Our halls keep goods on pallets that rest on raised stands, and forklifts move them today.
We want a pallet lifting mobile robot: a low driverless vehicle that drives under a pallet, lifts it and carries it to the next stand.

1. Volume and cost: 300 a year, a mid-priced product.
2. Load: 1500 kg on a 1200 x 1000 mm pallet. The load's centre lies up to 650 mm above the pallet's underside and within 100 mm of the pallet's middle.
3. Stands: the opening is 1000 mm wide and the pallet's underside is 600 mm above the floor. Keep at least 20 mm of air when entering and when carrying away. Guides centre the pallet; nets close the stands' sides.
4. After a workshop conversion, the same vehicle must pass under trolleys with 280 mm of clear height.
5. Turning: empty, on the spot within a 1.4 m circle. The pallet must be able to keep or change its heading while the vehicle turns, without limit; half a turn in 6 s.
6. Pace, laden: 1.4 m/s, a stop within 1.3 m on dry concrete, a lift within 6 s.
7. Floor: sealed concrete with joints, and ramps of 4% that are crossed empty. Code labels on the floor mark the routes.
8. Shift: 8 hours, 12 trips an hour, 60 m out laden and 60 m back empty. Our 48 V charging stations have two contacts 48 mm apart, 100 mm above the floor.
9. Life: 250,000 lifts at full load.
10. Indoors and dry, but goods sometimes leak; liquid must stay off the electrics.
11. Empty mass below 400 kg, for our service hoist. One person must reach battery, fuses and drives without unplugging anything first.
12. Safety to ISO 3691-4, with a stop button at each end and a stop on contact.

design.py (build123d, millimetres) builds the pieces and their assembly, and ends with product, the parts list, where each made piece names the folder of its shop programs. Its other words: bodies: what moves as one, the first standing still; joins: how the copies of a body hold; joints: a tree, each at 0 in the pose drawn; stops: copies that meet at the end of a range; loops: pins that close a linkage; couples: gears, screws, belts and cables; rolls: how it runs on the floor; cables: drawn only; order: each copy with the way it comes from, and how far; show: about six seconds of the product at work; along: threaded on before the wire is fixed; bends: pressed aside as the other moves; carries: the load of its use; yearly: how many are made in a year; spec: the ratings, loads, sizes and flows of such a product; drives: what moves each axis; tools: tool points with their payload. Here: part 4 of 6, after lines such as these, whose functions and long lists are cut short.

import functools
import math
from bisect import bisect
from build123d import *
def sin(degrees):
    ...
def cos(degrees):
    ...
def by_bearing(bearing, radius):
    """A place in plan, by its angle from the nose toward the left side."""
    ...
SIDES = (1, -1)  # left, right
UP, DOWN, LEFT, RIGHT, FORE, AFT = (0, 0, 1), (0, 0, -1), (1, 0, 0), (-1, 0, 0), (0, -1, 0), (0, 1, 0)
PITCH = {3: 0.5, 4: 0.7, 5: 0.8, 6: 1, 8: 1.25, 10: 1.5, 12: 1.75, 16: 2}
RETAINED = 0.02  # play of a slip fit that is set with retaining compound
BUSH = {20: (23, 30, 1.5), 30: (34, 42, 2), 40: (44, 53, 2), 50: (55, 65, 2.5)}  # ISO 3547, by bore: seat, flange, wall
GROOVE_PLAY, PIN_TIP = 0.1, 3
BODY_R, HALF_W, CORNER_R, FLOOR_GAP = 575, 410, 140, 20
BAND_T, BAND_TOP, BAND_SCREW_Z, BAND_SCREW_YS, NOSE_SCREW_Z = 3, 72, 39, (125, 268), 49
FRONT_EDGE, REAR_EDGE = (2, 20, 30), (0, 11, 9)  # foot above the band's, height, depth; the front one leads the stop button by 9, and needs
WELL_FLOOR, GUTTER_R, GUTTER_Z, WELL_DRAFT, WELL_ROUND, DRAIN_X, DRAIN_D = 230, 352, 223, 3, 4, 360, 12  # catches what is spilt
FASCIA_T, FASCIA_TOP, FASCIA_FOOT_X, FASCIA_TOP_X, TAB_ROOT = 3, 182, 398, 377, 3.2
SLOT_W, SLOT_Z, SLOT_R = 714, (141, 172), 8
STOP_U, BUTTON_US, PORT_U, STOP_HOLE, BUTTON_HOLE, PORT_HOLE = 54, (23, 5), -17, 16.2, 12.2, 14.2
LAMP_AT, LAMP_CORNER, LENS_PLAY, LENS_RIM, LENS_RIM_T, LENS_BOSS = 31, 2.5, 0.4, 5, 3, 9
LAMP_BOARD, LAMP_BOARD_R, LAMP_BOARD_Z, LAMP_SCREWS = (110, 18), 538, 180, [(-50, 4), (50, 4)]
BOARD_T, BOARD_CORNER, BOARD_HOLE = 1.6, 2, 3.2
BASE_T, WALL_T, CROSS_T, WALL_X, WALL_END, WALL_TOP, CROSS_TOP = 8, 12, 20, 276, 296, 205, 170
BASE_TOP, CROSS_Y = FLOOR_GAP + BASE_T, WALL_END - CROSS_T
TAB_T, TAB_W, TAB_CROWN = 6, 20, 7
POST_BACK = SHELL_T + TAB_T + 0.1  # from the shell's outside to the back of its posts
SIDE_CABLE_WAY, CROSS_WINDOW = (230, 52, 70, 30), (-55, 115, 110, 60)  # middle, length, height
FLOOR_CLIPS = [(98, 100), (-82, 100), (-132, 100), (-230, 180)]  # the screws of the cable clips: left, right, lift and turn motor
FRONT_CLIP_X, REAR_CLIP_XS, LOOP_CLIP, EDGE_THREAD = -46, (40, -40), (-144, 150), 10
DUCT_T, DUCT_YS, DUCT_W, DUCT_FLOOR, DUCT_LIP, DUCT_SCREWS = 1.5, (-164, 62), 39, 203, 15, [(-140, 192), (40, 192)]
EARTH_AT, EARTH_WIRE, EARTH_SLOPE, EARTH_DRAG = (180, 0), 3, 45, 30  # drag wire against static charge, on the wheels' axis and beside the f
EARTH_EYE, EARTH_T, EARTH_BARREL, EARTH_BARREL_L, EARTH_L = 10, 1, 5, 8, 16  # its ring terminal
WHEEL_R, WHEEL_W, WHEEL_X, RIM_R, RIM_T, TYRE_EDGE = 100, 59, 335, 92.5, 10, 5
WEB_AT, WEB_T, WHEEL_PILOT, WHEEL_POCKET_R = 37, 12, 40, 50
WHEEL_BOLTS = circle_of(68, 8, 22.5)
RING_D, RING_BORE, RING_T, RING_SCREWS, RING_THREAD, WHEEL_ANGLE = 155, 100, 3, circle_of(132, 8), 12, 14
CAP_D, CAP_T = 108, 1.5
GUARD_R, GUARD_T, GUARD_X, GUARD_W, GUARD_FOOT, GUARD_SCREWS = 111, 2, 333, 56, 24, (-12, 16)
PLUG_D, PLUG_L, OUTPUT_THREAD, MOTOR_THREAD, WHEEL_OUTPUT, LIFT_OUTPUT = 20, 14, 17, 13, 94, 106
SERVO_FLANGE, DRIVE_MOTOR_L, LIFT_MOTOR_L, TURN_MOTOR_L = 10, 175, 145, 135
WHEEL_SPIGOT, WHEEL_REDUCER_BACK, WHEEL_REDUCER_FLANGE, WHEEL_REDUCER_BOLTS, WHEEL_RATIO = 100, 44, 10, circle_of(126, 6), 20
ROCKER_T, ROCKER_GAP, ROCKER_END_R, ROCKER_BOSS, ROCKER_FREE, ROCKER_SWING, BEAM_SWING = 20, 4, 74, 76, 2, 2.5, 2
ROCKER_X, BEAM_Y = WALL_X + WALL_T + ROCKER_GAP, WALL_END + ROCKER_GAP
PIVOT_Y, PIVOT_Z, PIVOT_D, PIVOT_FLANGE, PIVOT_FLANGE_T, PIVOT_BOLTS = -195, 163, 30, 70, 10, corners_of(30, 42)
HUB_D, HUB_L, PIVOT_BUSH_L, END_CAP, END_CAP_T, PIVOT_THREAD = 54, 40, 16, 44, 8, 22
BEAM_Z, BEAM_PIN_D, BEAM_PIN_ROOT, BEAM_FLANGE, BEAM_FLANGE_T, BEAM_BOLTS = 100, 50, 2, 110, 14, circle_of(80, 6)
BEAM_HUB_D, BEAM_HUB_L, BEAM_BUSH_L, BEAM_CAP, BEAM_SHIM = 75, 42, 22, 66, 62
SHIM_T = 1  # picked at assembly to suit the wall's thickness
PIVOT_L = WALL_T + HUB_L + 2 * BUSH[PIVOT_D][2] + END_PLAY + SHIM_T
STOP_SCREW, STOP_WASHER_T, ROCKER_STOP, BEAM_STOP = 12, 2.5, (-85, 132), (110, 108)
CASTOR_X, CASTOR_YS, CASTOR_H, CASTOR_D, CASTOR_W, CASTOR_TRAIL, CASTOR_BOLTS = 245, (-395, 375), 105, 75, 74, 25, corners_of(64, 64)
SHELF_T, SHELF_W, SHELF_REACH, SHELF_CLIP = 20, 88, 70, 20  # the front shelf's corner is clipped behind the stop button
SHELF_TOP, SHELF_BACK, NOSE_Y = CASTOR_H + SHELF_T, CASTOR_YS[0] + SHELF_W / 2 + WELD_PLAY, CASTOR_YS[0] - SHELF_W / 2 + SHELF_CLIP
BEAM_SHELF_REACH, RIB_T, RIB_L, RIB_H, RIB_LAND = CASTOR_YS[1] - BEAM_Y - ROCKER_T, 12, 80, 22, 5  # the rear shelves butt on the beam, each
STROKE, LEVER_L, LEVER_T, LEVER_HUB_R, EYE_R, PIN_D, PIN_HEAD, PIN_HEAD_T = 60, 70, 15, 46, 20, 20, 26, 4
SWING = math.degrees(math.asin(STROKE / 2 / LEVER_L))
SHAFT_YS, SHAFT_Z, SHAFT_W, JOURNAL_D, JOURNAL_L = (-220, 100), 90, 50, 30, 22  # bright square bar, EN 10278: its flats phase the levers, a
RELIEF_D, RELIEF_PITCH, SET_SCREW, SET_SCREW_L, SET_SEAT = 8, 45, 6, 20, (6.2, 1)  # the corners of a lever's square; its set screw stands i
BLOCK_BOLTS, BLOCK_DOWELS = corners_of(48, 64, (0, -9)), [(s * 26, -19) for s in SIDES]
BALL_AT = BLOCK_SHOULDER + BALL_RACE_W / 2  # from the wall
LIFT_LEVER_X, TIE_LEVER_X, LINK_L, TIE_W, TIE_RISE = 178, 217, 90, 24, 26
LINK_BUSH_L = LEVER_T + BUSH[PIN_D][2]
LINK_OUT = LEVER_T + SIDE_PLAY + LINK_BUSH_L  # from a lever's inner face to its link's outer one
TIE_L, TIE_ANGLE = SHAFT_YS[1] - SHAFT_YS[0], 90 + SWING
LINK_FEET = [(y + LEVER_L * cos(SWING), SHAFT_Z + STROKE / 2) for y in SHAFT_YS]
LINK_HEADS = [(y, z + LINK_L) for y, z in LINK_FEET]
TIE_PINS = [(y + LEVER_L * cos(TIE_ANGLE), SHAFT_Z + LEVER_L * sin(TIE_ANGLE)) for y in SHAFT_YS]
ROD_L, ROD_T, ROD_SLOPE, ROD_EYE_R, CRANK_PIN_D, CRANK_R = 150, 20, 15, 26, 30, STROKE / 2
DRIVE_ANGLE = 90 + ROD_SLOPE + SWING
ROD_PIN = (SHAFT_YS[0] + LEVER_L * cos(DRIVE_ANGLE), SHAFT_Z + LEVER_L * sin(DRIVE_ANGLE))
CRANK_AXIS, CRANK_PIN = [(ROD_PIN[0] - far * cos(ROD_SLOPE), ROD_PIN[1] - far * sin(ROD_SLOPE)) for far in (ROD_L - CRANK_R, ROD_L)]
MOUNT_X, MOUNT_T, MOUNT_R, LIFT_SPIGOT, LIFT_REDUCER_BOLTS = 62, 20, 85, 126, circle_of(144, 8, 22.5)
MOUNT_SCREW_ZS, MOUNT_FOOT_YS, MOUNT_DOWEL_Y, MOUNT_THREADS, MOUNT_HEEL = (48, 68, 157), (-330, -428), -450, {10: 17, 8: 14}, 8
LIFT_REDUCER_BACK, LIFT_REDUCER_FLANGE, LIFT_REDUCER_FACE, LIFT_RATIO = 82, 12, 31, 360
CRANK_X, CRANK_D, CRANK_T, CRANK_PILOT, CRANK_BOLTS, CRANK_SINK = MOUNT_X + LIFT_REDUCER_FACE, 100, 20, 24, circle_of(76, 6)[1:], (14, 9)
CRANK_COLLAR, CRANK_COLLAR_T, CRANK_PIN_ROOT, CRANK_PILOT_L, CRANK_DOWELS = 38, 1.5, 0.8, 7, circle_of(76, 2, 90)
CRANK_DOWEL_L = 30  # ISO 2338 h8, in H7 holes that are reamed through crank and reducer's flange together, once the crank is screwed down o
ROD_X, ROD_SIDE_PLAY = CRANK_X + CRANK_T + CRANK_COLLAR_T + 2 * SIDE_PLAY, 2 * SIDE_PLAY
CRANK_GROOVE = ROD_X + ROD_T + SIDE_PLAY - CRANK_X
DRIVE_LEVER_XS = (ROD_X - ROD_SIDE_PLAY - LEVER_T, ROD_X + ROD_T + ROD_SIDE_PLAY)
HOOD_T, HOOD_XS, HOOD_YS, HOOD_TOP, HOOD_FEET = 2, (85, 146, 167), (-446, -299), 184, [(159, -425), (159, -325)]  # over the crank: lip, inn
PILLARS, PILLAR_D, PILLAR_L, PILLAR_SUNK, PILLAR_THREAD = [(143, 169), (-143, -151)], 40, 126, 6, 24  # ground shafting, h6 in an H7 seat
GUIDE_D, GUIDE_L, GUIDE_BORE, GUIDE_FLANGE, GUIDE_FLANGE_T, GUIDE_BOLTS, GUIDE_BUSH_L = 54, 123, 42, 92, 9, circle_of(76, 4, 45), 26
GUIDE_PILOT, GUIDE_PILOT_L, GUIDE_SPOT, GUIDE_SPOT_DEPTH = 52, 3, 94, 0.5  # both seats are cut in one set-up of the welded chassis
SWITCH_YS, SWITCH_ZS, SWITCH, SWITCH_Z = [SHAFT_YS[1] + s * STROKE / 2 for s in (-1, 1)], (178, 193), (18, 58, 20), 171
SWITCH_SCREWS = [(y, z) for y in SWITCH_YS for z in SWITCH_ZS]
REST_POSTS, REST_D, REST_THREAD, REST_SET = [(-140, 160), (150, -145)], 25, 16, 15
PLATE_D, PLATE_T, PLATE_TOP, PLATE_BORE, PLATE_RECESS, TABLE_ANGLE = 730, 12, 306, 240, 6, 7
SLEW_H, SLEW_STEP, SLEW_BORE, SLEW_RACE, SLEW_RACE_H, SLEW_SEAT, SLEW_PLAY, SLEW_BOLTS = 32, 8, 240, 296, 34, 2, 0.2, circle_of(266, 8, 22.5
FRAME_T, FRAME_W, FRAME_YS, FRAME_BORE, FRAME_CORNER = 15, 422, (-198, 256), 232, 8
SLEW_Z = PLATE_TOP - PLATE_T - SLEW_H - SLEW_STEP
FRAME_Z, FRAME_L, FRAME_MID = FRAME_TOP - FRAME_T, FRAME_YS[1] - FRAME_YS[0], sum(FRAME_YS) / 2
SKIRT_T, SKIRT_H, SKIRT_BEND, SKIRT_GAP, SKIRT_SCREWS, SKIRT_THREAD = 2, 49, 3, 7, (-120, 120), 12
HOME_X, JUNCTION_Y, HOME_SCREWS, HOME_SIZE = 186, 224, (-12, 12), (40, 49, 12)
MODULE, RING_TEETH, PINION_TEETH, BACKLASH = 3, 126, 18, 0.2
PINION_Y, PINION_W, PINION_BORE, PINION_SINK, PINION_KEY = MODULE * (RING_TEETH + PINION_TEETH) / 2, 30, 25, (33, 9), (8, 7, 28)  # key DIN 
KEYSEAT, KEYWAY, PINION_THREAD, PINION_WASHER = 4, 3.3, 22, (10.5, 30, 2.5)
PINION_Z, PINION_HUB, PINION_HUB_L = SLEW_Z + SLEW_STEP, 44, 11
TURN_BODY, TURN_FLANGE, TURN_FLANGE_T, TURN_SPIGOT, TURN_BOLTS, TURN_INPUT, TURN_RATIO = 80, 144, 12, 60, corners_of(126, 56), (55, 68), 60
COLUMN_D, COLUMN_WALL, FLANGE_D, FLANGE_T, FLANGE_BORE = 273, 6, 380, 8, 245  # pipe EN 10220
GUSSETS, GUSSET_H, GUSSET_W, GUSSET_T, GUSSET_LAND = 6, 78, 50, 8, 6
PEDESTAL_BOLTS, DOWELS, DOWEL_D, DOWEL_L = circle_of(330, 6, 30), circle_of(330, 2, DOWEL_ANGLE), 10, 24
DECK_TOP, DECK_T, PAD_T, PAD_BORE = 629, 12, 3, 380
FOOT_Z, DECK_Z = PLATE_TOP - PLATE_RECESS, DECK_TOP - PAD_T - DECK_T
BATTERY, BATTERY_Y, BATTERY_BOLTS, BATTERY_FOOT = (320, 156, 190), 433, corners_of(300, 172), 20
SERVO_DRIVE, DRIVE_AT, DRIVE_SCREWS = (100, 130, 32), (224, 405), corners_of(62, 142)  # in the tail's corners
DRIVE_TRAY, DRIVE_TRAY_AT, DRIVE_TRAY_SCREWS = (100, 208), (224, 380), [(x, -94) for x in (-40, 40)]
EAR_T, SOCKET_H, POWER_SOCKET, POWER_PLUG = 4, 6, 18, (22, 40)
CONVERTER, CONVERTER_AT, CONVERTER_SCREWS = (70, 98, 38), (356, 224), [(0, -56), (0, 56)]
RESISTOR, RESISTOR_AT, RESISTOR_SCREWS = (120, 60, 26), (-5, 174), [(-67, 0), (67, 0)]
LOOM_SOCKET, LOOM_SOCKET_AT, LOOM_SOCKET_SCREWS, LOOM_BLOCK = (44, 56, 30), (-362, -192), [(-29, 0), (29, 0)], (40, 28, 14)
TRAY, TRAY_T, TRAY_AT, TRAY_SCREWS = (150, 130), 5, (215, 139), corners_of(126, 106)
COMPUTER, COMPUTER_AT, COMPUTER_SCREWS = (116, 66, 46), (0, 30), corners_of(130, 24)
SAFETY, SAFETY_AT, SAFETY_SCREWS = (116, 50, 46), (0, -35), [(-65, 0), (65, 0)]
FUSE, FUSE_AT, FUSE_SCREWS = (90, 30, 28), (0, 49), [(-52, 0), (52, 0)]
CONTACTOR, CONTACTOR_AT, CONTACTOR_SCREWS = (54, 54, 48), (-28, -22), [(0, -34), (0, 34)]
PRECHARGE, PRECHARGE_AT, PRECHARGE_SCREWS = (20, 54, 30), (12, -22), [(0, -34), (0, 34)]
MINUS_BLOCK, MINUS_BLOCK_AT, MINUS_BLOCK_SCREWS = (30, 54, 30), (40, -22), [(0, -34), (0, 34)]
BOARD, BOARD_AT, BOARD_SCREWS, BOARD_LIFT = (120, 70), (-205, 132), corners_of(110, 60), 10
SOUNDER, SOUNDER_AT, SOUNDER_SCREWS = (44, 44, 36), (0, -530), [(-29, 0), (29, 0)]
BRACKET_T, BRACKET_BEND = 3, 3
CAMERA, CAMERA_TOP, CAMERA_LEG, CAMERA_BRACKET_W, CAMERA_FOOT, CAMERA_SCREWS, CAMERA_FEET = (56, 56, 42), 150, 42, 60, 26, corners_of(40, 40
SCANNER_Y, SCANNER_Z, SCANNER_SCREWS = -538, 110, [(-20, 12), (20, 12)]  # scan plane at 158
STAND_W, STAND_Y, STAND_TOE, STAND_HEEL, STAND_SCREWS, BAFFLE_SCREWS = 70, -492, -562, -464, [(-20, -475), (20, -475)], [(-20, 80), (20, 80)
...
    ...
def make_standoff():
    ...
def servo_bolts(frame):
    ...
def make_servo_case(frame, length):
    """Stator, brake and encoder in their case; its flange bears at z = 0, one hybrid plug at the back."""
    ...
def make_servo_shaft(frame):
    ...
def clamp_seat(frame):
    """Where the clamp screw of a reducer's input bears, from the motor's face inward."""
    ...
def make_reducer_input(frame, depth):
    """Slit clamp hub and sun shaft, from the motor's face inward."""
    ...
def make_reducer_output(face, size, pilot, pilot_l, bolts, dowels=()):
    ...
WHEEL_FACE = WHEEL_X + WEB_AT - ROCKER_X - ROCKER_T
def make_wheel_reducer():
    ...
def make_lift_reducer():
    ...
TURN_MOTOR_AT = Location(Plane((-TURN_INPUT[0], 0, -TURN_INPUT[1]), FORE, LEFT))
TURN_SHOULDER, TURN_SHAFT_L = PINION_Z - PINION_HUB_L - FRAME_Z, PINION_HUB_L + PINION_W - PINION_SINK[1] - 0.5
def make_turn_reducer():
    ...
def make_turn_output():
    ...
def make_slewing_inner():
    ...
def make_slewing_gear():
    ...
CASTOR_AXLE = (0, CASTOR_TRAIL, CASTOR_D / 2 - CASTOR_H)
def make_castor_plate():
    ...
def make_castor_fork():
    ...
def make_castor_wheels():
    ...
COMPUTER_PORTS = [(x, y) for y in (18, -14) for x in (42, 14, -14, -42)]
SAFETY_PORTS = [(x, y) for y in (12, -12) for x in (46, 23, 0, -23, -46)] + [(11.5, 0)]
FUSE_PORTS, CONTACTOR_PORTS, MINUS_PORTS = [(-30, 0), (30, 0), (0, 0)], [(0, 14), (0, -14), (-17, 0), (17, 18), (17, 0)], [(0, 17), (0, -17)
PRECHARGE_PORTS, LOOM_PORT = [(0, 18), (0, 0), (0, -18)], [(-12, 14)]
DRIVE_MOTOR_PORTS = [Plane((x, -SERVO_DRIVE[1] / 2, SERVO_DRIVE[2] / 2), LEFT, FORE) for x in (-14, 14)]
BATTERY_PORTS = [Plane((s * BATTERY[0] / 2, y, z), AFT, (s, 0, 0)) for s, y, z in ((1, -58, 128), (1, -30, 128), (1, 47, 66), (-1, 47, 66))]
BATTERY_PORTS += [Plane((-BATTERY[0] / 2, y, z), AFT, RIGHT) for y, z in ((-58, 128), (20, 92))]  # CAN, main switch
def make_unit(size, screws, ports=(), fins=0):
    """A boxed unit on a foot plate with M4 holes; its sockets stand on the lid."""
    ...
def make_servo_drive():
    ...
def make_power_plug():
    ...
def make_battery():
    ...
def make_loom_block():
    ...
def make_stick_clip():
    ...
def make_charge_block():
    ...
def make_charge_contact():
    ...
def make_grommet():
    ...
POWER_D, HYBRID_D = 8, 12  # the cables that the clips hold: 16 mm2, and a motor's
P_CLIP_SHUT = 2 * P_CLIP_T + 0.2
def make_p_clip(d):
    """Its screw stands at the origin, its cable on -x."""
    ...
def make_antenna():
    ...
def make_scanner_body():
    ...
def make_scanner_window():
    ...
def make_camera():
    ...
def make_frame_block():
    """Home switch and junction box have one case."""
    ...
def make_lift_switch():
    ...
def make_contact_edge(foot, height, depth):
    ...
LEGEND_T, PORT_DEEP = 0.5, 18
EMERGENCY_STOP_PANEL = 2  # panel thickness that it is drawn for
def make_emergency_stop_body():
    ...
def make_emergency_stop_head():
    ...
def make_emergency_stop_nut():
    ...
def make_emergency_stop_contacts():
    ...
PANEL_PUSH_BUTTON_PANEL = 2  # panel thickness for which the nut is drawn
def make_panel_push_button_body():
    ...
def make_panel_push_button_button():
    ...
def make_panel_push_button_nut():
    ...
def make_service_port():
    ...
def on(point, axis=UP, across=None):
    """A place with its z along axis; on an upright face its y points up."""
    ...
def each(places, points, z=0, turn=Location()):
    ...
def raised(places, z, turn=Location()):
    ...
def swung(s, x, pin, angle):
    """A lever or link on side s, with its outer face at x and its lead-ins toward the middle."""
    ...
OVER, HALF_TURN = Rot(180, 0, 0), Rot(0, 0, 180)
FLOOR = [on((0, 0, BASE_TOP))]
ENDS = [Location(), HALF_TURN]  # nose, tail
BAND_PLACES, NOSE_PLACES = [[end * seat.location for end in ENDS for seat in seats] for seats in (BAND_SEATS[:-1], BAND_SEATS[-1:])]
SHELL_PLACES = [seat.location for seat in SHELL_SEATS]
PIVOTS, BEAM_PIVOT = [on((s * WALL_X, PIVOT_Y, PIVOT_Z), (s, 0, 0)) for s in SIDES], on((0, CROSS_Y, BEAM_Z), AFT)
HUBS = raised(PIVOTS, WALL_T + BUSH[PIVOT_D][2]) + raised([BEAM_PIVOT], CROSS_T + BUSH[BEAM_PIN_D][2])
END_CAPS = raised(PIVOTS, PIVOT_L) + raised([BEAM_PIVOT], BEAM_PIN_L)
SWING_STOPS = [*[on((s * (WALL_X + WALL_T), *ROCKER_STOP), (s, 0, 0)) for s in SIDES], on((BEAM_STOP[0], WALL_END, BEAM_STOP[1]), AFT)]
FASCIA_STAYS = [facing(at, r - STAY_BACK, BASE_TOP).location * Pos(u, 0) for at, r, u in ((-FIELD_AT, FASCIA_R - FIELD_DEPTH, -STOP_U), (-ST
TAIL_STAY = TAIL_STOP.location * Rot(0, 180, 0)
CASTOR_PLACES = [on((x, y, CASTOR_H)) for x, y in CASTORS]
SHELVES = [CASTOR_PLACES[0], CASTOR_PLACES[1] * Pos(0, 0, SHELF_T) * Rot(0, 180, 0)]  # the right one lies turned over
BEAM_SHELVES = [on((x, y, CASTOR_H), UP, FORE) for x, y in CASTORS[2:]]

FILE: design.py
DRIP_TRAYS = [on((s * DRAIN_X, 0, WHEEL_R), (s, 0, 0)) for s in SIDES]
DRIVES = [on((s * (ROCKER_X + ROCKER_T), 0, WHEEL_R), (s, 0, 0)) for s in SIDES]
DRIVE_MOTORS = raised(DRIVES, -WHEEL_REDUCER_BACK)
WHEELS = raised(DRIVES, WHEEL_FACE - WEB_AT, Rot(0, 0, -WHEEL_ANGLE))

ARMS = [(s, x, (y, SHAFT_Z), angle) for y in SHAFT_YS for x, angle in ((LIFT_LEVER_X, SWING), (TIE_LEVER_X, TIE_ANGLE)) for s in SIDES]
LEVERS = [swung(s, x + LEVER_T, hub, angle) for s, x, hub, angle in ARMS]
FORK_LEVERS = [on((x, SHAFT_YS[0], SHAFT_Z), LEFT, (0, cos(DRIVE_ANGLE), sin(DRIVE_ANGLE))) for x in DRIVE_LEVER_XS]
SET_SCREWS = raised([lever * set_screw_seat(turn).location for levers, turn in ((LEVERS, 0), (FORK_LEVERS, -ROD_SLOPE)) for lever in levers], SHAFT_W / 2 - SET_SEAT[1] + SET_SCREW_L - LEVER_HUB_R)
LUGS = [on((s * (LIFT_LEVER_X + LEVER_T), *pin), (-s, 0, 0)) for pin in LINK_HEADS for s in SIDES]
LINK_PINS = each(LEVERS, [(LEVER_L, 0)], LEVER_T, OVER) + raised(LUGS, LEVER_T, OVER)
LINKS = [swung(s, LIFT_LEVER_X + LINK_OUT, pin, 90) for pin in LINK_FEET for s in SIDES]
TIES = [on((s * (TIE_LEVER_X + LINK_OUT), TIE_PINS[0][0] + TIE_L / 2, TIE_PINS[0][1]), (-s, 0, 0)) for s in SIDES]
LINK_BUSHES = each(LINKS, [(0, 0), (LINK_L, 0)], LEVER_T) + each(TIES, [(-TIE_L / 2, 0), (TIE_L / 2, 0)], LEVER_T)
BLOCKS = [on((s * WALL_X, y, SHAFT_Z), (-s, 0, 0)) for y in SHAFT_YS for s in SIDES]
LIFT_DRIVE = on((MOUNT_X, *CRANK_AXIS), LEFT)
LIFT_MOTOR = LIFT_DRIVE * Pos(0, 0, -LIFT_REDUCER_BACK)
CRANK = on((CRANK_X, *CRANK_AXIS), LEFT, (0, -cos(ROD_SLOPE), -sin(ROD_SLOPE)))
ROD = swung(1, ROD_X + ROD_T, CRANK_PIN, ROD_SLOPE)
FORK = on((DRIVE_LEVER_XS[1] + LEVER_T, *ROD_PIN), RIGHT)
CLIP_SEAT = GROOVE_PLAY / 2
GUIDES = each(FLOOR, PILLARS, -GUIDE_SPOT_DEPTH)

FRAME = on((0, 0, FRAME_Z))
TURN_DRIVE = FRAME * Pos(0, PINION_Y)
TURN_MOTOR = TURN_DRIVE * TURN_MOTOR_AT
TABLE = Rot(0, 0, TABLE_ANGLE)
MESH = (TABLE_ANGLE + 180 / RING_TEETH - 90) % (360 / RING_TEETH)  # how far the nearest gap is past the pinion
PINION = on((0, PINION_Y, PINION_Z)) * Rot(0, 0, -90 - MESH * RING_TEETH / PINION_TEETH)
PINION_SEAT = PINION * Pos(0, 0, PINION_W - PINION_SINK[1])
COLUMN_ENDS = [TABLE * Pos(0, 0, FOOT_Z + FLANGE_T), TABLE * Pos(0, 0, DECK_Z - FLANGE_T) * OVER]
GUSSET_PLACES = [end * Rot(0, 0, 360 * k / GUSSETS) * on((COLUMN_D / 2, GUSSET_T / 2, 0), FORE) for end in COLUMN_ENDS for k in range(GUSSETS)]
SKIRT_PLACES = raised([FRAME * seat.location for seat in SKIRT_SEATS], SKIRT_T)
BLOCK_PLACES = raised([FRAME * seat.location for seat in BLOCK_SEATS], SKIRT_T + HOME_SIZE[2])
HOME = FRAME * on((HOME_X, FRAME_YS[0] - SKIRT_T, FRAME_T / 2), FORE)

JUNCTION = FRAME * on((-FRAME_W / 2 - SKIRT_T, JUNCTION_Y, FRAME_T / 2), RIGHT)

POWER_TRAY, SIGNAL_TRAY = TRAYS = [on((s * (WALL_X + WALL_T), *TRAY_AT), (s, 0, 0)) for s in SIDES]
COMPUTER_PLACE, SAFETY_PLACE = each([SIGNAL_TRAY], [COMPUTER_AT, SAFETY_AT], TRAY_T)
FUSE_PLACE, CONTACTOR_PLACE, PRECHARGE_PLACE, MINUS_PLACE = each([POWER_TRAY], [FUSE_AT, CONTACTOR_AT, PRECHARGE_AT, MINUS_BLOCK_AT], TRAY_T)
CONVERTER_PLACE, RESISTOR_PLACE, SOUNDER_PLACE, LOOM_SOCKET_PLACE, BATTERY_PLACE = each(FLOOR, [CONVERTER_AT, RESISTOR_AT, SOUNDER_AT, LOOM_SOCKET_AT, (0, BATTERY_Y)])
EARTH_PLACE = on((*EARTH_AT, FLOOR_GAP), DOWN)
DRIVE_TRAYS = [on((s * DRIVE_TRAY_AT[0], DRIVE_TRAY_AT[1], CROSS_TOP)) for s in SIDES]
SERVO_DRIVES = [on((s * DRIVE_AT[0], DRIVE_AT[1], CROSS_TOP + TRAY_T)) for s in SIDES]
MOTOR_SOCKETS = [drive * port.location for drive in SERVO_DRIVES for port in DRIVE_MOTOR_PORTS]  # right wheel, left wheel, turntable, lift
PACK_SOCKETS = [BATTERY_PLACE * port.location for port in BATTERY_PORTS]
BOARD_SEAT = on((BOARD_AT[0], -WALL_END, BOARD_AT[1]), FORE)
SCANNERS = [Pos(0, SCANNER_Y, SCANNER_Z), HALF_TURN * Pos(0, SCANNER_Y, REAR_SCANNER_Z)]
CHARGER_PLACE = on((0, PANEL_Y, CHARGER_Z), AFT)
POWER, RELEASE, RESCUE = [on((x, PANEL_Y, PANEL_ROW_Z), AFT) for x in (*SWITCH_XS, RESCUE_X)]
BAFFLE_PLACES = [on((x, STAND_Y + BAFFLE_T, z), AFT) for x, z in BAFFLE_SCREWS]
CLIPS = [on((x, CROSS_Y + CROSS_T / 2, CROSS_TOP), UP, FORE) for x in REAR_CLIP_XS]
MOTOR_CLIPS = [on((*at, BASE_TOP), UP, way) for at, way in zip(FLOOR_CLIPS, (LEFT, LEFT, RIGHT, LEFT))]
MOTOR_CLIPS += [on((FRONT_CLIP_X, -CROSS_Y - CROSS_T / 2, CROSS_TOP)), on((-WALL_X, *LOOP_CLIP), LEFT, FORE), on(SKIRT_PLACES[-1].position, RIGHT, DOWN)]  # the last shares a skirt screw
LOOM_BLOCK_PLACE, STICK_CLIPS = under_skin(-53, 1, 0.35), [under_skin(bearing, 3, 0.4) for bearing in (-36, -12, 12)]
LAMPS = [Rot(0, 0, s * LAMP_AT) for s in SIDES]
LAMP_BOARDS = [lamp * Pos(0, -LAMP_BOARD_R, LAMP_BOARD_Z - BOARD_T) for lamp in LAMPS]
STOPS = [FIELD.location * Pos(-STOP_U, 0, LEGEND_T), TAIL_STOP.location * Pos(0, 0, LEGEND_T)]
STOP_NUTS = raised(STOPS, EMERGENCY_STOP_PANEL - LEGEND_T - FASCIA_T)
BUTTONS, PORT = each([FIELD.location], [(-u, 0) for u in BUTTON_US]), FIELD.location * Pos(-PORT_U, 0)

if __name__ == "__main__":
    cap, button_head, sunk = [functools.partial(make_screw, kind) for kind in ("ISO4762", "ISO7380", "ISO10642")]

    def many(places, piece):
        return [place * piece for place in places]

    assembly = Compound(children=[
        Pos(0, 0, FLOOR_GAP) * make_base_plate(),  # Base plate-1
        on((WALL_X, 0, 0), LEFT) * make_left_wall(),  # Left wall-1
        on((-WALL_X, 0, 0), RIGHT) * make_right_wall(),  # Right wall-1
        on((0, -CROSS_Y, 0), FORE) * make_front_wall(),  # Front wall-1
        on((0, WALL_END, 0), FORE) * make_rear_wall(),  # Rear wall-1
        LIFT_DRIVE * make_reducer_mount(),  # Reducer mount-1
        *many([on((MOUNT_MID, -CROSS_Y, z), AFT) for z in MOUNT_SCREW_ZS], cap(10, 35)),  # Mount screw
        *many(each(FLOOR, MOUNT_FEET, -BASE_T, OVER), sunk(8, 20)),  # Mount foot screw
        Pos(*MOUNT_DOWEL, FLOOR_GAP) * make_dowel(DOWEL_D, DOWEL_L),  # Mount dowel-1
        *many(raised(BAND_PLACES, -BAND_T - TAB_T - 0.1), make_band_tab()),  # Band tab
        *many(raised(NOSE_PLACES, -BAND_T - TAB_T - 0.1), make_nose_tab()),  # Nose tab
        *many(FASCIA_STAYS, make_fascia_stay()),  # Fascia stay
        TAIL_STAY * make_tail_stay(),  # Tail stay-1
        *many(raised(SHELL_PLACES, -POST_BACK), make_shell_post()),  # Shell post
        *many(SWING_STOPS, make_washer(13, 24, STOP_WASHER_T)),  # Stop washer
        *many(raised(SWING_STOPS, STOP_WASHER_T), cap(STOP_SCREW, 16)),  # Stop screw
        *many(PIVOTS, make_pivot_pin()),  # Pivot pin
        *many(each(PIVOTS, PIVOT_BOLTS, -PIVOT_FLANGE_T, OVER), cap(8, 20)),  # Pivot screw
        *many(raised(PIVOTS, PIVOT_L - SHIM_T), make_washer(PIVOT_D, BUSH[PIVOT_D][1], SHIM_T)),  # Pivot shim
        *many(END_CAPS[:2], make_end_cap()),  # End cap
        BEAM_PIVOT * make_beam_pin(),  # Beam pin-1
        *many(each([BEAM_PIVOT], BEAM_BOLTS, -BEAM_FLANGE_T, OVER), sunk(10, 30)),  # Beam screw
        END_CAPS[2] * Pos(0, 0, -SHIM_T) * make_washer(BEAM_PIN_D, BEAM_SHIM, SHIM_T),  # Beam shim-1
        END_CAPS[2] * make_beam_cap(),  # Beam cap-1
        *many(raised(END_CAPS, END_CAP_T), sunk(10, 25)),  # End cap screw
        *many(HUBS[:2], make_pivot_hub()),  # Pivot hub
        *many([place for hub in HUBS[:2] for place in (hub * OVER, hub * Pos(0, 0, HUB_L))], make_bush(PIVOT_D, PIVOT_BUSH_L)),  # Pivot bush
        HUBS[2] * make_beam_hub(),  # Beam hub-1
        *many([HUBS[2] * OVER, HUBS[2] * Pos(0, 0, BEAM_HUB_L)], make_bush(BEAM_PIN_D, BEAM_BUSH_L)),  # Beam bush
        *many([on((x, 0, 0), LEFT) for x in (ROCKER_X, -ROCKER_X - ROCKER_T)], make_rocker_plate()),  # Rocker plate
        on((0, BEAM_Y + ROCKER_T, 0), FORE) * make_end_beam(),  # End beam-1
        *many(SHELVES, make_castor_shelf()),  # Castor shelf
        *many(BEAM_SHELVES, make_beam_shelf()),  # Beam shelf
        *many([on((s * CASTOR_X - RIB_T / 2, BEAM_Y + ROCKER_T, SHELF_TOP), LEFT) for s in SIDES], make_beam_gusset()),  # Beam gusset
        *many(each(FLOOR, BUFFERS), make_buffer()),  # Buffer
        *many(CASTOR_PLACES, make_castor_plate()),  # Castor plate
        *many(CASTOR_PLACES, make_castor_fork()),  # Castor fork
        *many(raised(CASTOR_PLACES, 0, on(CASTOR_AXLE, LEFT)), make_castor_wheels()),  # Castor wheels
        *many(each(CASTOR_PLACES, CASTOR_BOLTS, SHELF_T), cap(8, 30)),  # Castor screw
        *many(DRIVES, make_wheel_reducer()),  # Wheel reducer
        *many(DRIVE_MOTORS, make_reducer_input(80, WHEEL_REDUCER_BACK + 16)),  # Wheel reducer input
        *many(raised([*DRIVE_MOTORS, LIFT_MOTOR], 0, clamp_seat(80)), cap(5, 16)),  # Clamp screw
        *many(raised(WHEELS, WEB_AT - WHEEL_FACE), make_reducer_output(WHEEL_FACE, WHEEL_OUTPUT, WHEEL_PILOT, 8, WHEEL_BOLTS)),  # Wheel reducer output
        *many(each(DRIVES, WHEEL_REDUCER_BOLTS, WHEEL_REDUCER_FLANGE), cap(8, 25)),  # Wheel reducer screw
        *many(DRIVE_MOTORS, make_servo_case(80, DRIVE_MOTOR_L)),  # Drive motor
        *many(DRIVE_MOTORS, make_servo_shaft(80)),  # Drive motor shaft
        *many(each([*DRIVE_MOTORS, LIFT_MOTOR], servo_bolts(80), -SERVO_FLANGE, OVER), cap(5, 20)),  # Motor screw
        *many(WHEELS, make_wheel_centre()),  # Wheel centre
        *many(WHEELS, make_tyre()),  # Tyre
        *many(each(WHEELS, WHEEL_BOLTS, WEB_AT + WEB_T), cap(8, 25)),  # Wheel screw
        *many(raised(WHEELS, WHEEL_W - CAP_T), make_hub_cap()),  # Hub cap
        *many(raised(WHEELS, WHEEL_W), make_wheel_ring()),  # Wheel ring
        *many(each(WHEELS, RING_SCREWS, WHEEL_W + RING_T), button_head(5, 12)),  # Ring screw
        *many([on((s * (GUARD_X + GUARD_W / 2), 0, 0), (s, 0, 0)) for s in SIDES], make_wheel_guard()),  # Wheel guard
        *many(each(FLOOR, GUARD_FEET, GUARD_T), button_head(5, 8)),  # Guard screw
        *many(DRIP_TRAYS, make_drip_tray()),  # Drip tray
        *many([tray * Rot(0, turn, 0) for tray in DRIP_TRAYS for turn in (0, 180)], make_drain_hose()),  # Drain hose
        *many([on((0, y, SHAFT_Z), LEFT, (0, cos(SWING), sin(SWING))) for y in SHAFT_YS], make_cross_shaft()),  # Cross shaft
        *many(LEVERS, make_lever()),  # Lever
        *many(FORK_LEVERS, make_fork_lever()),  # Fork lever
        *many(SET_SCREWS, make_screw("ISO4026", SET_SCREW, SET_SCREW_L)),  # Lever screw
        *many(BLOCKS, make_bearing_block()),  # Bearing block
        *many(raised(BLOCKS, BALL_AT), make_ball_race()),  # Shaft bearing
        *many(raised(BLOCKS, BALL_AT), make_ball_ring()),  # Shaft bearing ball
        *many(each(BLOCKS, BLOCK_DOWELS, -WALL_T), make_dowel(DOWEL_D, DOWEL_L)),  # Block dowel
        *many(each(BLOCKS, BLOCK_BOLTS, -WALL_T, OVER), sunk(10, 30)),  # Block screw
        *many(LINK_PINS, make_link_pin()),  # Link pin
        *many(LINKS, make_link()),  # Link
        *many(TIES, make_tie_rod()),  # Tie rod
        *many(LINK_BUSHES, make_bush(PIN_D, LINK_BUSH_L)),  # Link bush
        *many([*raised(LINK_PINS, LINK_PIN[-1] + CLIP_SEAT), FORK * Pos(0, 0, FORK_PIN[-1] + CLIP_SEAT)], make_circlip(PIN_D)),  # Circlip
        LIFT_DRIVE * make_lift_reducer(),  # Lift reducer-1
        LIFT_MOTOR * make_reducer_input(80, LIFT_REDUCER_BACK + 16),  # Lift reducer input-1
        CRANK * Pos(0, 0, -LIFT_REDUCER_FACE) * make_reducer_output(LIFT_REDUCER_FACE, LIFT_OUTPUT, CRANK_PILOT, 6, CRANK_BOLTS, CRANK_DOWELS),  # Lift reducer output-1
        *many(each([LIFT_DRIVE], LIFT_REDUCER_BOLTS, -LIFT_REDUCER_FLANGE, OVER), cap(8, 30)),  # Lift reducer screw
        LIFT_MOTOR * make_servo_case(80, LIFT_MOTOR_L),  # Lift motor-1
        LIFT_MOTOR * make_servo_shaft(80),  # Lift motor shaft-1
        CRANK * make_crank(),  # Crank-1
        *many(each([CRANK], CRANK_BOLTS, CRANK_T - CRANK_SINK[1]), cap(8, 25)),  # Crank screw
        *many(each([CRANK], CRANK_DOWELS, -CRANK_DOWEL_L / 2), make_dowel(DOWEL_D - RETAINED, CRANK_DOWEL_L)),  # Crank dowel
        CRANK * Pos(CRANK_R, 0, CRANK_GROOVE + CLIP_SEAT) * make_circlip(CRANK_PIN_D),  # Crank circlip-1
        ROD * make_connecting_rod(),  # Connecting rod-1
        ROD * Pos(0, 0, ROD_T) * make_bush(CRANK_PIN_D, ROD_T, False),  # Big end bush-1
        ROD * Pos(ROD_L, 0, ROD_T) * make_bush(PIN_D, ROD_T, False),  # Small end bush-1
        FORK * make_fork_pin(),  # Fork pin-1
        Location() * make_crank_hood(),  # Crank hood-1
        *many(each(FLOOR, HOOD_FEET, HOOD_T), button_head(4, 10)),  # Hood screw
        *many(GUIDES, make_guide_sleeve()),  # Guide sleeve
        *many(raised(GUIDES, GUIDE_L), make_bush(PILLAR_D, GUIDE_BUSH_L)),  # Guide bush
        *many(each(GUIDES, GUIDE_BOLTS, GUIDE_FLANGE_T), cap(8, 16)),  # Guide screw
        *many(each([FRAME], REST_POSTS, FRAME_T), make_nut(12, 18, 10.8)),  # Rest nut
        *many(each([FRAME], REST_POSTS, 45 - REST_SET), make_screw("ISO4017", 12, 45)),  # Rest bolt
        *many(each(FLOOR, REST_POSTS, 0, OVER), make_rest_post()),  # Rest post
        *many(each(FLOOR, REST_POSTS, -BASE_T, OVER), sunk(8, 20)),  # Rest post screw
        *many([on((-WALL_X, y, 0), LEFT) for y in SWITCH_YS], make_lift_switch()),  # Lift switch
        *many([on((-WALL_X - WALL_T, y, z), RIGHT) for y, z in SWITCH_SCREWS], cap(4, 20)),  # Switch screw
        FRAME * make_lift_frame(),  # Lift frame-1
        *many(LUGS, make_frame_lug()),  # Frame lug
        *many(each([FRAME], LUG_BOLTS, FRAME_T), sunk(8, 25)),  # Lug screw
        *many(each([FRAME], PILLARS, PILLAR_SUNK), make_guide_pillar()),  # Guide pillar
        *many(each([FRAME], PILLARS, FRAME_T), cap(16, 30)),  # Pillar screw
        *many([FRAME * Pos(0, FRAME_MID) * end for end in ENDS], make_frame_skirt()),  # Frame skirt
        *many(SKIRT_PLACES[:-1], button_head(4, 10)),  # Skirt screw
        HOME * make_frame_block(),  # Home switch-1
        JUNCTION * make_frame_block(),  # Junction box-1
        *many(BLOCK_PLACES, button_head(4, 25)),  # Frame block screw
        Pos(0, 0, SLEW_Z) * make_slewing_inner(),  # Slewing ring-1
        TABLE * Pos(0, 0, SLEW_Z) * make_slewing_gear(),  # Slewing gear-1
        *many(each([Location()], SLEW_BOLTS, SLEW_Z + SLEW_RACE_H - 11), cap(10, 35)),  # Slewing screw
        TURN_DRIVE * make_turn_reducer(),  # Turn reducer-1
        TURN_MOTOR * make_reducer_input(60, TURN_INPUT[0] - 14),  # Turn reducer input-1
        TURN_MOTOR * clamp_seat(60) * cap(4, 12),  # Turn clamp screw-1
        PINION * Pos(0, 0, -TURN_SHOULDER - PINION_HUB_L) * make_turn_output(),  # Turn reducer output-1
        *many(each([TURN_DRIVE], TURN_BOLTS, -TURN_FLANGE_T, OVER), cap(8, 25)),  # Turn reducer screw
        TURN_MOTOR * make_servo_case(60, TURN_MOTOR_L),  # Turn motor-1
        TURN_MOTOR * make_servo_shaft(60),  # Turn motor shaft-1
        *many(each([TURN_MOTOR], servo_bolts(60), -SERVO_FLANGE, OVER), cap(4, 20)),  # Turn motor screw
        PINION * make_pinion(),  # Pinion-1
        PINION * KEY_AT * make_key(),  # Pinion key-1
        PINION_SEAT * make_washer(*PINION_WASHER),  # Pinion washer-1
        PINION_SEAT * Pos(0, 0, PINION_WASHER[2]) * button_head(10, 20),  # Pinion screw-1
        TABLE * Pos(0, 0, PLATE_TOP - PLATE_T) * make_lifting_plate(),  # Lifting plate-1
        TABLE * Pos(*by_bearing(0, math.hypot(*HOME_FLAG)), PLATE_TOP) * make_screw("ISO4026", 12, 12),  # Home flag-1
        *many(each([TABLE], DOWELS, FOOT_Z + FLANGE_T - DOWEL_L), make_dowel(DOWEL_D, DOWEL_L)),  # Pedestal dowel
        *many(raised(COLUMN_ENDS, -FLANGE_T), make_column_flange()),  # Column flange
        COLUMN_ENDS[0] * make_column(),  # Column-1
        *many(GUSSET_PLACES, make_gusset()),  # Gusset
        *many(each(COLUMN_ENDS[:1], PEDESTAL_BOLTS), make_screw("ISO4017", 12, 35)),  # Pedestal bolt
        TABLE * Pos(0, 0, DECK_Z) * make_deck(),  # Deck-1
        *many(each([TABLE], PEDESTAL_BOLTS, DECK_Z + DECK_T), sunk(12, 35)),  # Deck screw
        *many(each([TABLE], PEDESTAL_BOLTS, DECK_Z - FLANGE_T, OVER), make_nut(12, 18, 10.8)),  # Deck nut
        TABLE * Pos(0, 0, DECK_Z + DECK_T) * make_deck_pad(),  # Deck pad-1
        BATTERY_PLACE * make_battery(),  # Battery-1
        *many(each(FLOOR, BATTERY_FEET, EAR_T), cap(6, 12)),  # Battery screw
        *many(PACK_SOCKETS[:4], make_power_plug()),  # Battery plug
        *many(DRIVE_TRAYS, make_drive_tray()),  # Drive tray
        *many(SERVO_DRIVES, make_servo_drive()),  # Servo drive
        *many(each(SERVO_DRIVES, DRIVE_SCREWS, EAR_T), cap(4, 8)),  # Drive screw
        *many(MOTOR_SOCKETS, make_power_plug()),  # Motor plug
        CONVERTER_PLACE * make_unit(CONVERTER, CONVERTER_SCREWS),  # Converter-1
        RESISTOR_PLACE * make_unit(RESISTOR, RESISTOR_SCREWS),  # Brake resistor-1
        SOUNDER_PLACE * make_unit(SOUNDER, SOUNDER_SCREWS),  # Sounder-1
        EARTH_PLACE * make_earth_terminal(),  # Earth terminal-1
        EARTH_PLACE * Pos(0, 0, EARTH_T) * button_head(5, 8),  # Earth screw-1
        LOOM_SOCKET_PLACE * make_unit(LOOM_SOCKET, LOOM_SOCKET_SCREWS, LOOM_PORT),  # Loom socket-1

        *many(each(FLOOR, UNIT_FEET, EAR_T), cap(4, 12)),  # Unit screw
        *many([on((s * (WALL_X + WALL_T), *SIDE_CABLE_WAY[:2]), (s, 0, 0)) for s in SIDES], make_grommet()),  # Grommet
        Location() * make_cable_duct(),  # Cable duct-1
        *many([on((DUCT_X - DUCT_T / 2, y, z), RIGHT) for y, z in DUCT_SCREWS], button_head(4, 10)),  # Duct screw
        *many(CLIPS, make_p_clip(POWER_D)),  # Cable clip
        *many(MOTOR_CLIPS, make_p_clip(HYBRID_D)),  # Motor cable clip
        *many(raised(CLIPS + MOTOR_CLIPS, P_CLIP_SHUT), button_head(4, 10)),  # Clip screw
        POWER_TRAY * make_power_tray(),  # Power tray-1
        SIGNAL_TRAY * make_signal_tray(),  # Signal tray-1
        *many(each(TRAYS, TRAY_SCREWS, TRAY_T) + each(DRIVE_TRAYS, DRIVE_TRAY_SCREWS, TRAY_T), sunk(5, 16)),  # Tray screw
        FUSE_PLACE * make_unit(FUSE, FUSE_SCREWS, FUSE_PORTS),  # Fuse holder-1
        CONTACTOR_PLACE * make_unit(CONTACTOR, CONTACTOR_SCREWS, CONTACTOR_PORTS),  # Contactor-1
        PRECHARGE_PLACE * make_unit(PRECHARGE, PRECHARGE_SCREWS, PRECHARGE_PORTS),  # Precharge relay-1
        MINUS_PLACE * make_unit(MINUS_BLOCK, MINUS_BLOCK_SCREWS, MINUS_PORTS),  # Minus block-1
        COMPUTER_PLACE * make_unit(COMPUTER, COMPUTER_SCREWS, COMPUTER_PORTS),  # Computer-1
        SAFETY_PLACE * make_unit(SAFETY, SAFETY_SCREWS, SAFETY_PORTS),  # Safety controller-1
        *many([*each([POWER_TRAY], POWER_TRAY_HOLES, TRAY_T + EAR_T), *each([SIGNAL_TRAY], SIGNAL_TRAY_HOLES, TRAY_T + EAR_T)], cap(4, 8)),  # Device screw
        *many([COMPUTER_PLACE * on((-COMPUTER[0] / 2, 24, z), RIGHT) for z in (16, 36)], make_antenna()),  # Antenna
        *many(each([BOARD_SEAT], BOARD_SCREWS), make_standoff()),  # Standoff
        BOARD_SEAT * Pos(0, 0, BOARD_LIFT) * make_interface_board(),  # Interface board-1
        *many(each([BOARD_SEAT], BOARD_SCREWS, BOARD_LIFT + BOARD_T), cap(3, 6)),  # Board screw
        Location() * make_camera_bracket(),  # Camera bracket-1
        Pos(0, 0, CAMERA_TOP) * make_camera(),  # Floor camera-1
        *many(each([Location()], CAMERA_SCREWS, CAMERA_TOP + BRACKET_T), button_head(4, 10)),  # Camera screw
        Location() * make_scanner_stand(),  # Scanner stand-1
        *many(SCANNERS, make_scanner_body()),  # Scanner
        *many(raised(SCANNERS, SLOT_Z[0] - SCANNER_Z), make_scanner_window()),  # Scanner window
        *many(each(SCANNERS, SCANNER_SCREWS, -BRACKET_T, OVER), cap(3, 8)),  # Scanner screw
        Location() * make_slot_baffle(),  # Slot baffle-1
        *many(BAFFLE_PLACES, button_head(4, 10)),  # Baffle screw
        *many(raised(BAFFLE_PLACES, -BAFFLE_T - BRACKET_T, OVER), make_nut(4, 7, 3.2)),  # Baffle nut
        Location() * make_battery_cover(),  # Battery cover-1
        CHARGER_PLACE * make_charge_block(),  # Charge block-1
        *many(each([CHARGER_PLACE], CHARGE_PADS, CHARGER[2] - CHARGE_PAD_SUNK), make_charge_contact()),  # Charge contact
        *many(each([CHARGER_PLACE], CHARGER_SCREWS, CHARGER[2]), button_head(4, 20)),  # Charge block screw
        *many(each([CHARGER_PLACE], CHARGER_SCREWS, -BRACKET_T, OVER), make_nut(4, 7, 3.2)),  # Charge block nut
        POWER * make_panel_push_button_body(),  # Main switch body-1
        POWER * make_panel_push_button_button(),  # Main switch button-1
        POWER * Pos(0, 0, PANEL_PUSH_BUTTON_PANEL - BRACKET_T) * make_panel_push_button_nut(),  # Main switch nut-1
        RELEASE * make_panel_push_button_body(),  # Release switch body-1
        RELEASE * make_panel_push_button_button(),  # Release switch button-1
        RELEASE * Pos(0, 0, PANEL_PUSH_BUTTON_PANEL - BRACKET_T) * make_panel_push_button_nut(),  # Release switch nut-1
        RESCUE * make_service_port(),  # Rescue socket-1
        RESCUE * Pos(0, 0, -BRACKET_T) * OVER * make_nut(14, 17, 3),  # Rescue socket nut-1
        *many(each(FLOOR, BRACKET_FEET, BRACKET_T), cap(5, 10)),  # Bracket screw
        Location() * make_front_band(),  # Front band-1
        HALF_TURN * make_rear_band(),  # Rear band-1
        *many(BAND_PLACES, button_head(5, 10)),  # Band screw
        *many(NOSE_PLACES, button_head(5, 10)),  # Nose screw
        Location() * make_contact_edge(*FRONT_EDGE),  # Front contact edge-1
        HALF_TURN * make_contact_edge(*REAR_EDGE),  # Rear contact edge-1
        Location() * make_shell(),  # Shell-1
        Location() * make_tail_shell(),  # Tail shell-1
        LOOM_BLOCK_PLACE * make_loom_block(),  # Loom block-1
        *many(STICK_CLIPS, make_stick_clip()),  # Lamp lead clip
        *many(SHELL_PLACES, button_head(5, 10)),  # Shell screw
        Location() * make_fascia(),  # Fascia-1
        LAMPS[0] * make_left_lens(),  # Left lens-1
        LAMPS[1] * make_right_lens(),  # Right lens-1
        *many(LAMP_BOARDS, make_lamp_board()),  # Lamp board
        *many(each(LAMP_BOARDS, LAMP_SCREWS, 0, OVER), make_tapping_screw()),  # Lamp screw
        *many(raised(STOPS, -LEGEND_T), make_washer(STOP_HOLE, 44, LEGEND_T)),  # Stop legend
        *many(STOPS, make_emergency_stop_body()),  # Stop button body
        *many(STOPS, make_emergency_stop_head()),  # Stop button head
        *many(STOP_NUTS, make_emergency_stop_nut()),  # Stop button nut
        *many(STOPS, make_emergency_stop_contacts()),  # Stop button contacts
        *many(BUTTONS, make_panel_push_button_body()),  # Push button body
        *many(BUTTONS, make_panel_push_button_button()),  # Push button
        *many(raised(BUTTONS, PANEL_PUSH_BUTTON_PANEL - FASCIA_T), make_panel_push_button_nut()),  # Push button nut
        PORT * make_service_port(),  # Service port-1
        PORT * Pos(0, 0, -FASCIA_T) * OVER * make_nut(14, 17, 3),  # Service port nut-1
    ])


# ================================================================ The product
def named(piece, *numbers):
    return [f"{piece}-{n}" for n in numbers]


def run(piece, count, group=0):
    """The names of one set of count copies: the first set, the second ..."""
    return named(piece, *range(group * count + 1, (group + 1) * count + 1))


def made(name, material, finish, **more):
    return {name: {"folder": name.lower().replace(" ", "_"), "material": material, "finish": finish, **more}}


def bought(name, what, material, finish, grams, threads=()):
    return {name: {"bought": what, "material": material, "finish": finish, "grams": grams, **({"threads": list(threads)} if threads else {})}}


def standard(size, *names, finish="zinc steel"):
    return {name: {"bought": size, "finish": finish} for name in names}


def tapped(size, points, start, end, place=Location(), male=False, pitch=None):
    return [{"male": male, "d": size, "pitch": pitch or PITCH[size], "from": list((place * Pos(x, y, start)).position), "to": list((place * Pos(x, y, end)).position)} for x, y in points]


def put(names, *moves):
    """One step; moves lead from the place outward."""
    names = [names] if isinstance(names, str) else names
    moves = [list(Vector(way) * far) for way, far in zip(moves[::2], moves[1::2])]
    if len(moves) > 1:
        return {"put": names, "path": moves}
    return {"put": names, "from": list(Vector(moves[0]).normalized()), "travel": Vector(moves[0]).length} if moves else {"put": names}


def group(name, steps, *moves):
    return [{"group": name, "steps": steps}, put("@" + name, *moves)]


def axis_of(place):
    return tuple(Plane(place).z_dir)


def gearmotor(reducer, motor, n, place, clamp, screws):
    """The steps that set a motor on its reducer."""
    back = axis_of(place * OVER)
    return [put([f"{reducer}{part}-{n}" for part in ("", " input", " output")]), put([f"{motor}-{n}", f"{motor} shaft-{n}"], back, 45), put(screws, back, 190), put(clamp, axis_of(place * clamp_seat(80)), 80)]


def hinge(name, carrier, at, axis, **more):
    return {"name": name, "type": "hinge", "on": carrier, "moves": name, "at": list(at), "axis": list(axis), **more}


STEEL, ALLOY, LIGHT, BENT_LIGHT, SHEET = "structural steel S355", "alloy steel 42CrMo4", "aluminium 6061-T6", "aluminium 5052-H32", "steel DC01"
FRAME_PAINT, BLACK, ZINC, BLACKED = "#2a2b2e paint", "#151515 paint", "zinc steel", "blackened steel"
LINED, MIDDLE = "mild steel strip with sintered bronze and PTFE lining", [(0, 0)]
DRIVE_SERVO = "servo motor 48 V 1000 W, 3000 rpm, 3.2 N m, 80 frame, spring brake 24 V 4 N m dynamic, rated for 3 kJ a stop from 3000 rpm, 17 bit encoder"
LIFT_SERVO = "servo motor 48 V 750 W, 3000 rpm, 2.4 N m, 80 frame, spring brake 24 V 4 N m, absolute encoder"
TURN_SERVO = "servo motor 48 V 400 W, 3000 rpm, 1.27 N m, 60 frame, spring brake 24 V 1.5 N m, absolute encoder"
WHEEL_GEAR = "planetary wheel reducer 20:1, 120 N m rated, 240 N m peak, flange output on taper roller bearings 8 kN, lip seal"
LIFT_GEAR = "cycloidal reducer with planetary first stage 360:1, 700 N m, flange output, main bearing 1400 N m"
TURN_GEAR = "right-angle planetary reducer 60:1, 80 frame, 120 N m rated, 240 N m peak, keyed shaft 25 on taper roller bearings 6 kN"
SPHERICAL = "spherical plain bearing GE 30, 30 x 47 x 22, PTFE lined, 65 kN, tilts 6 degrees"
SLEWING = "slewing ring bearing, four-point ball, 240 x 384 x 40, 126 outside teeth module 3, sealed, 5 kN m"
CASTOR = "twin-wheel swivel castor for guided vehicles, 75 x 74 polyurethane, plate 84 x 84, 600 kg"
STOP = "emergency stop button 16 mm, 30 mm head, twist release, 2 NC"
BUTTON = "panel push button 12 mm, momentary, flush, 2 A, lit blue 24 V"
MAIN_SWITCH = "panel push button 12 mm, latching, flush, 2 A"
RELEASE_SWITCH = "panel push button 12 mm, latching, flush, two poles, 2 A"
SOCKET, RESCUE_SOCKET = "panel USB service socket, M14 barrel, square bezel", "panel power socket 24 V 2 A, M14 barrel, square bezel"
SCANNER = "laser scanner 24 V 4 W, 270 degrees, Ethernet, switched fields and two field outputs"
CONTACTS = "charging contact block, two poles, 60 V 40 A"
NAVIGATION = "navigation computer 24 V 25 W with inertial unit, CAN, Ethernet and Wi-Fi"

pieces = {}
for name in ("Base plate", "Left wall", "Right wall", "Front wall", "Rear wall", "Band tab", "Nose tab", "Shell post", "Fascia stay", "Tail stay", "Rocker plate", "End beam", "Castor shelf", "Beam shelf", "Beam gusset", "Pivot hub", "Beam hub"):
    pieces |= made(name, STEEL, FRAME_PAINT)
for name in ("Reducer mount", "Cross shaft", "Lever", "Fork lever", "Bearing block", "Link", "Tie rod", "Connecting rod", "Lift frame", "Frame lug", "End cap", "Beam cap", "Rest post", "Guide sleeve"):
    pieces |= made(name, STEEL, ZINC)
for name in ("Pivot pin", "Beam pin", "Link pin", "Fork pin", "Crank"):
    pieces |= made(name, ALLOY, BLACKED)
for name in ("Column", "Column flange", "Gusset"):
    pieces |= made(name, STEEL, BLACK)
for name in ("Wheel guard", "Crank hood", "Cable duct", "Camera bracket", "Scanner stand", "Slot baffle", "Battery cover"):
    pieces |= made(name, SHEET, BLACK)
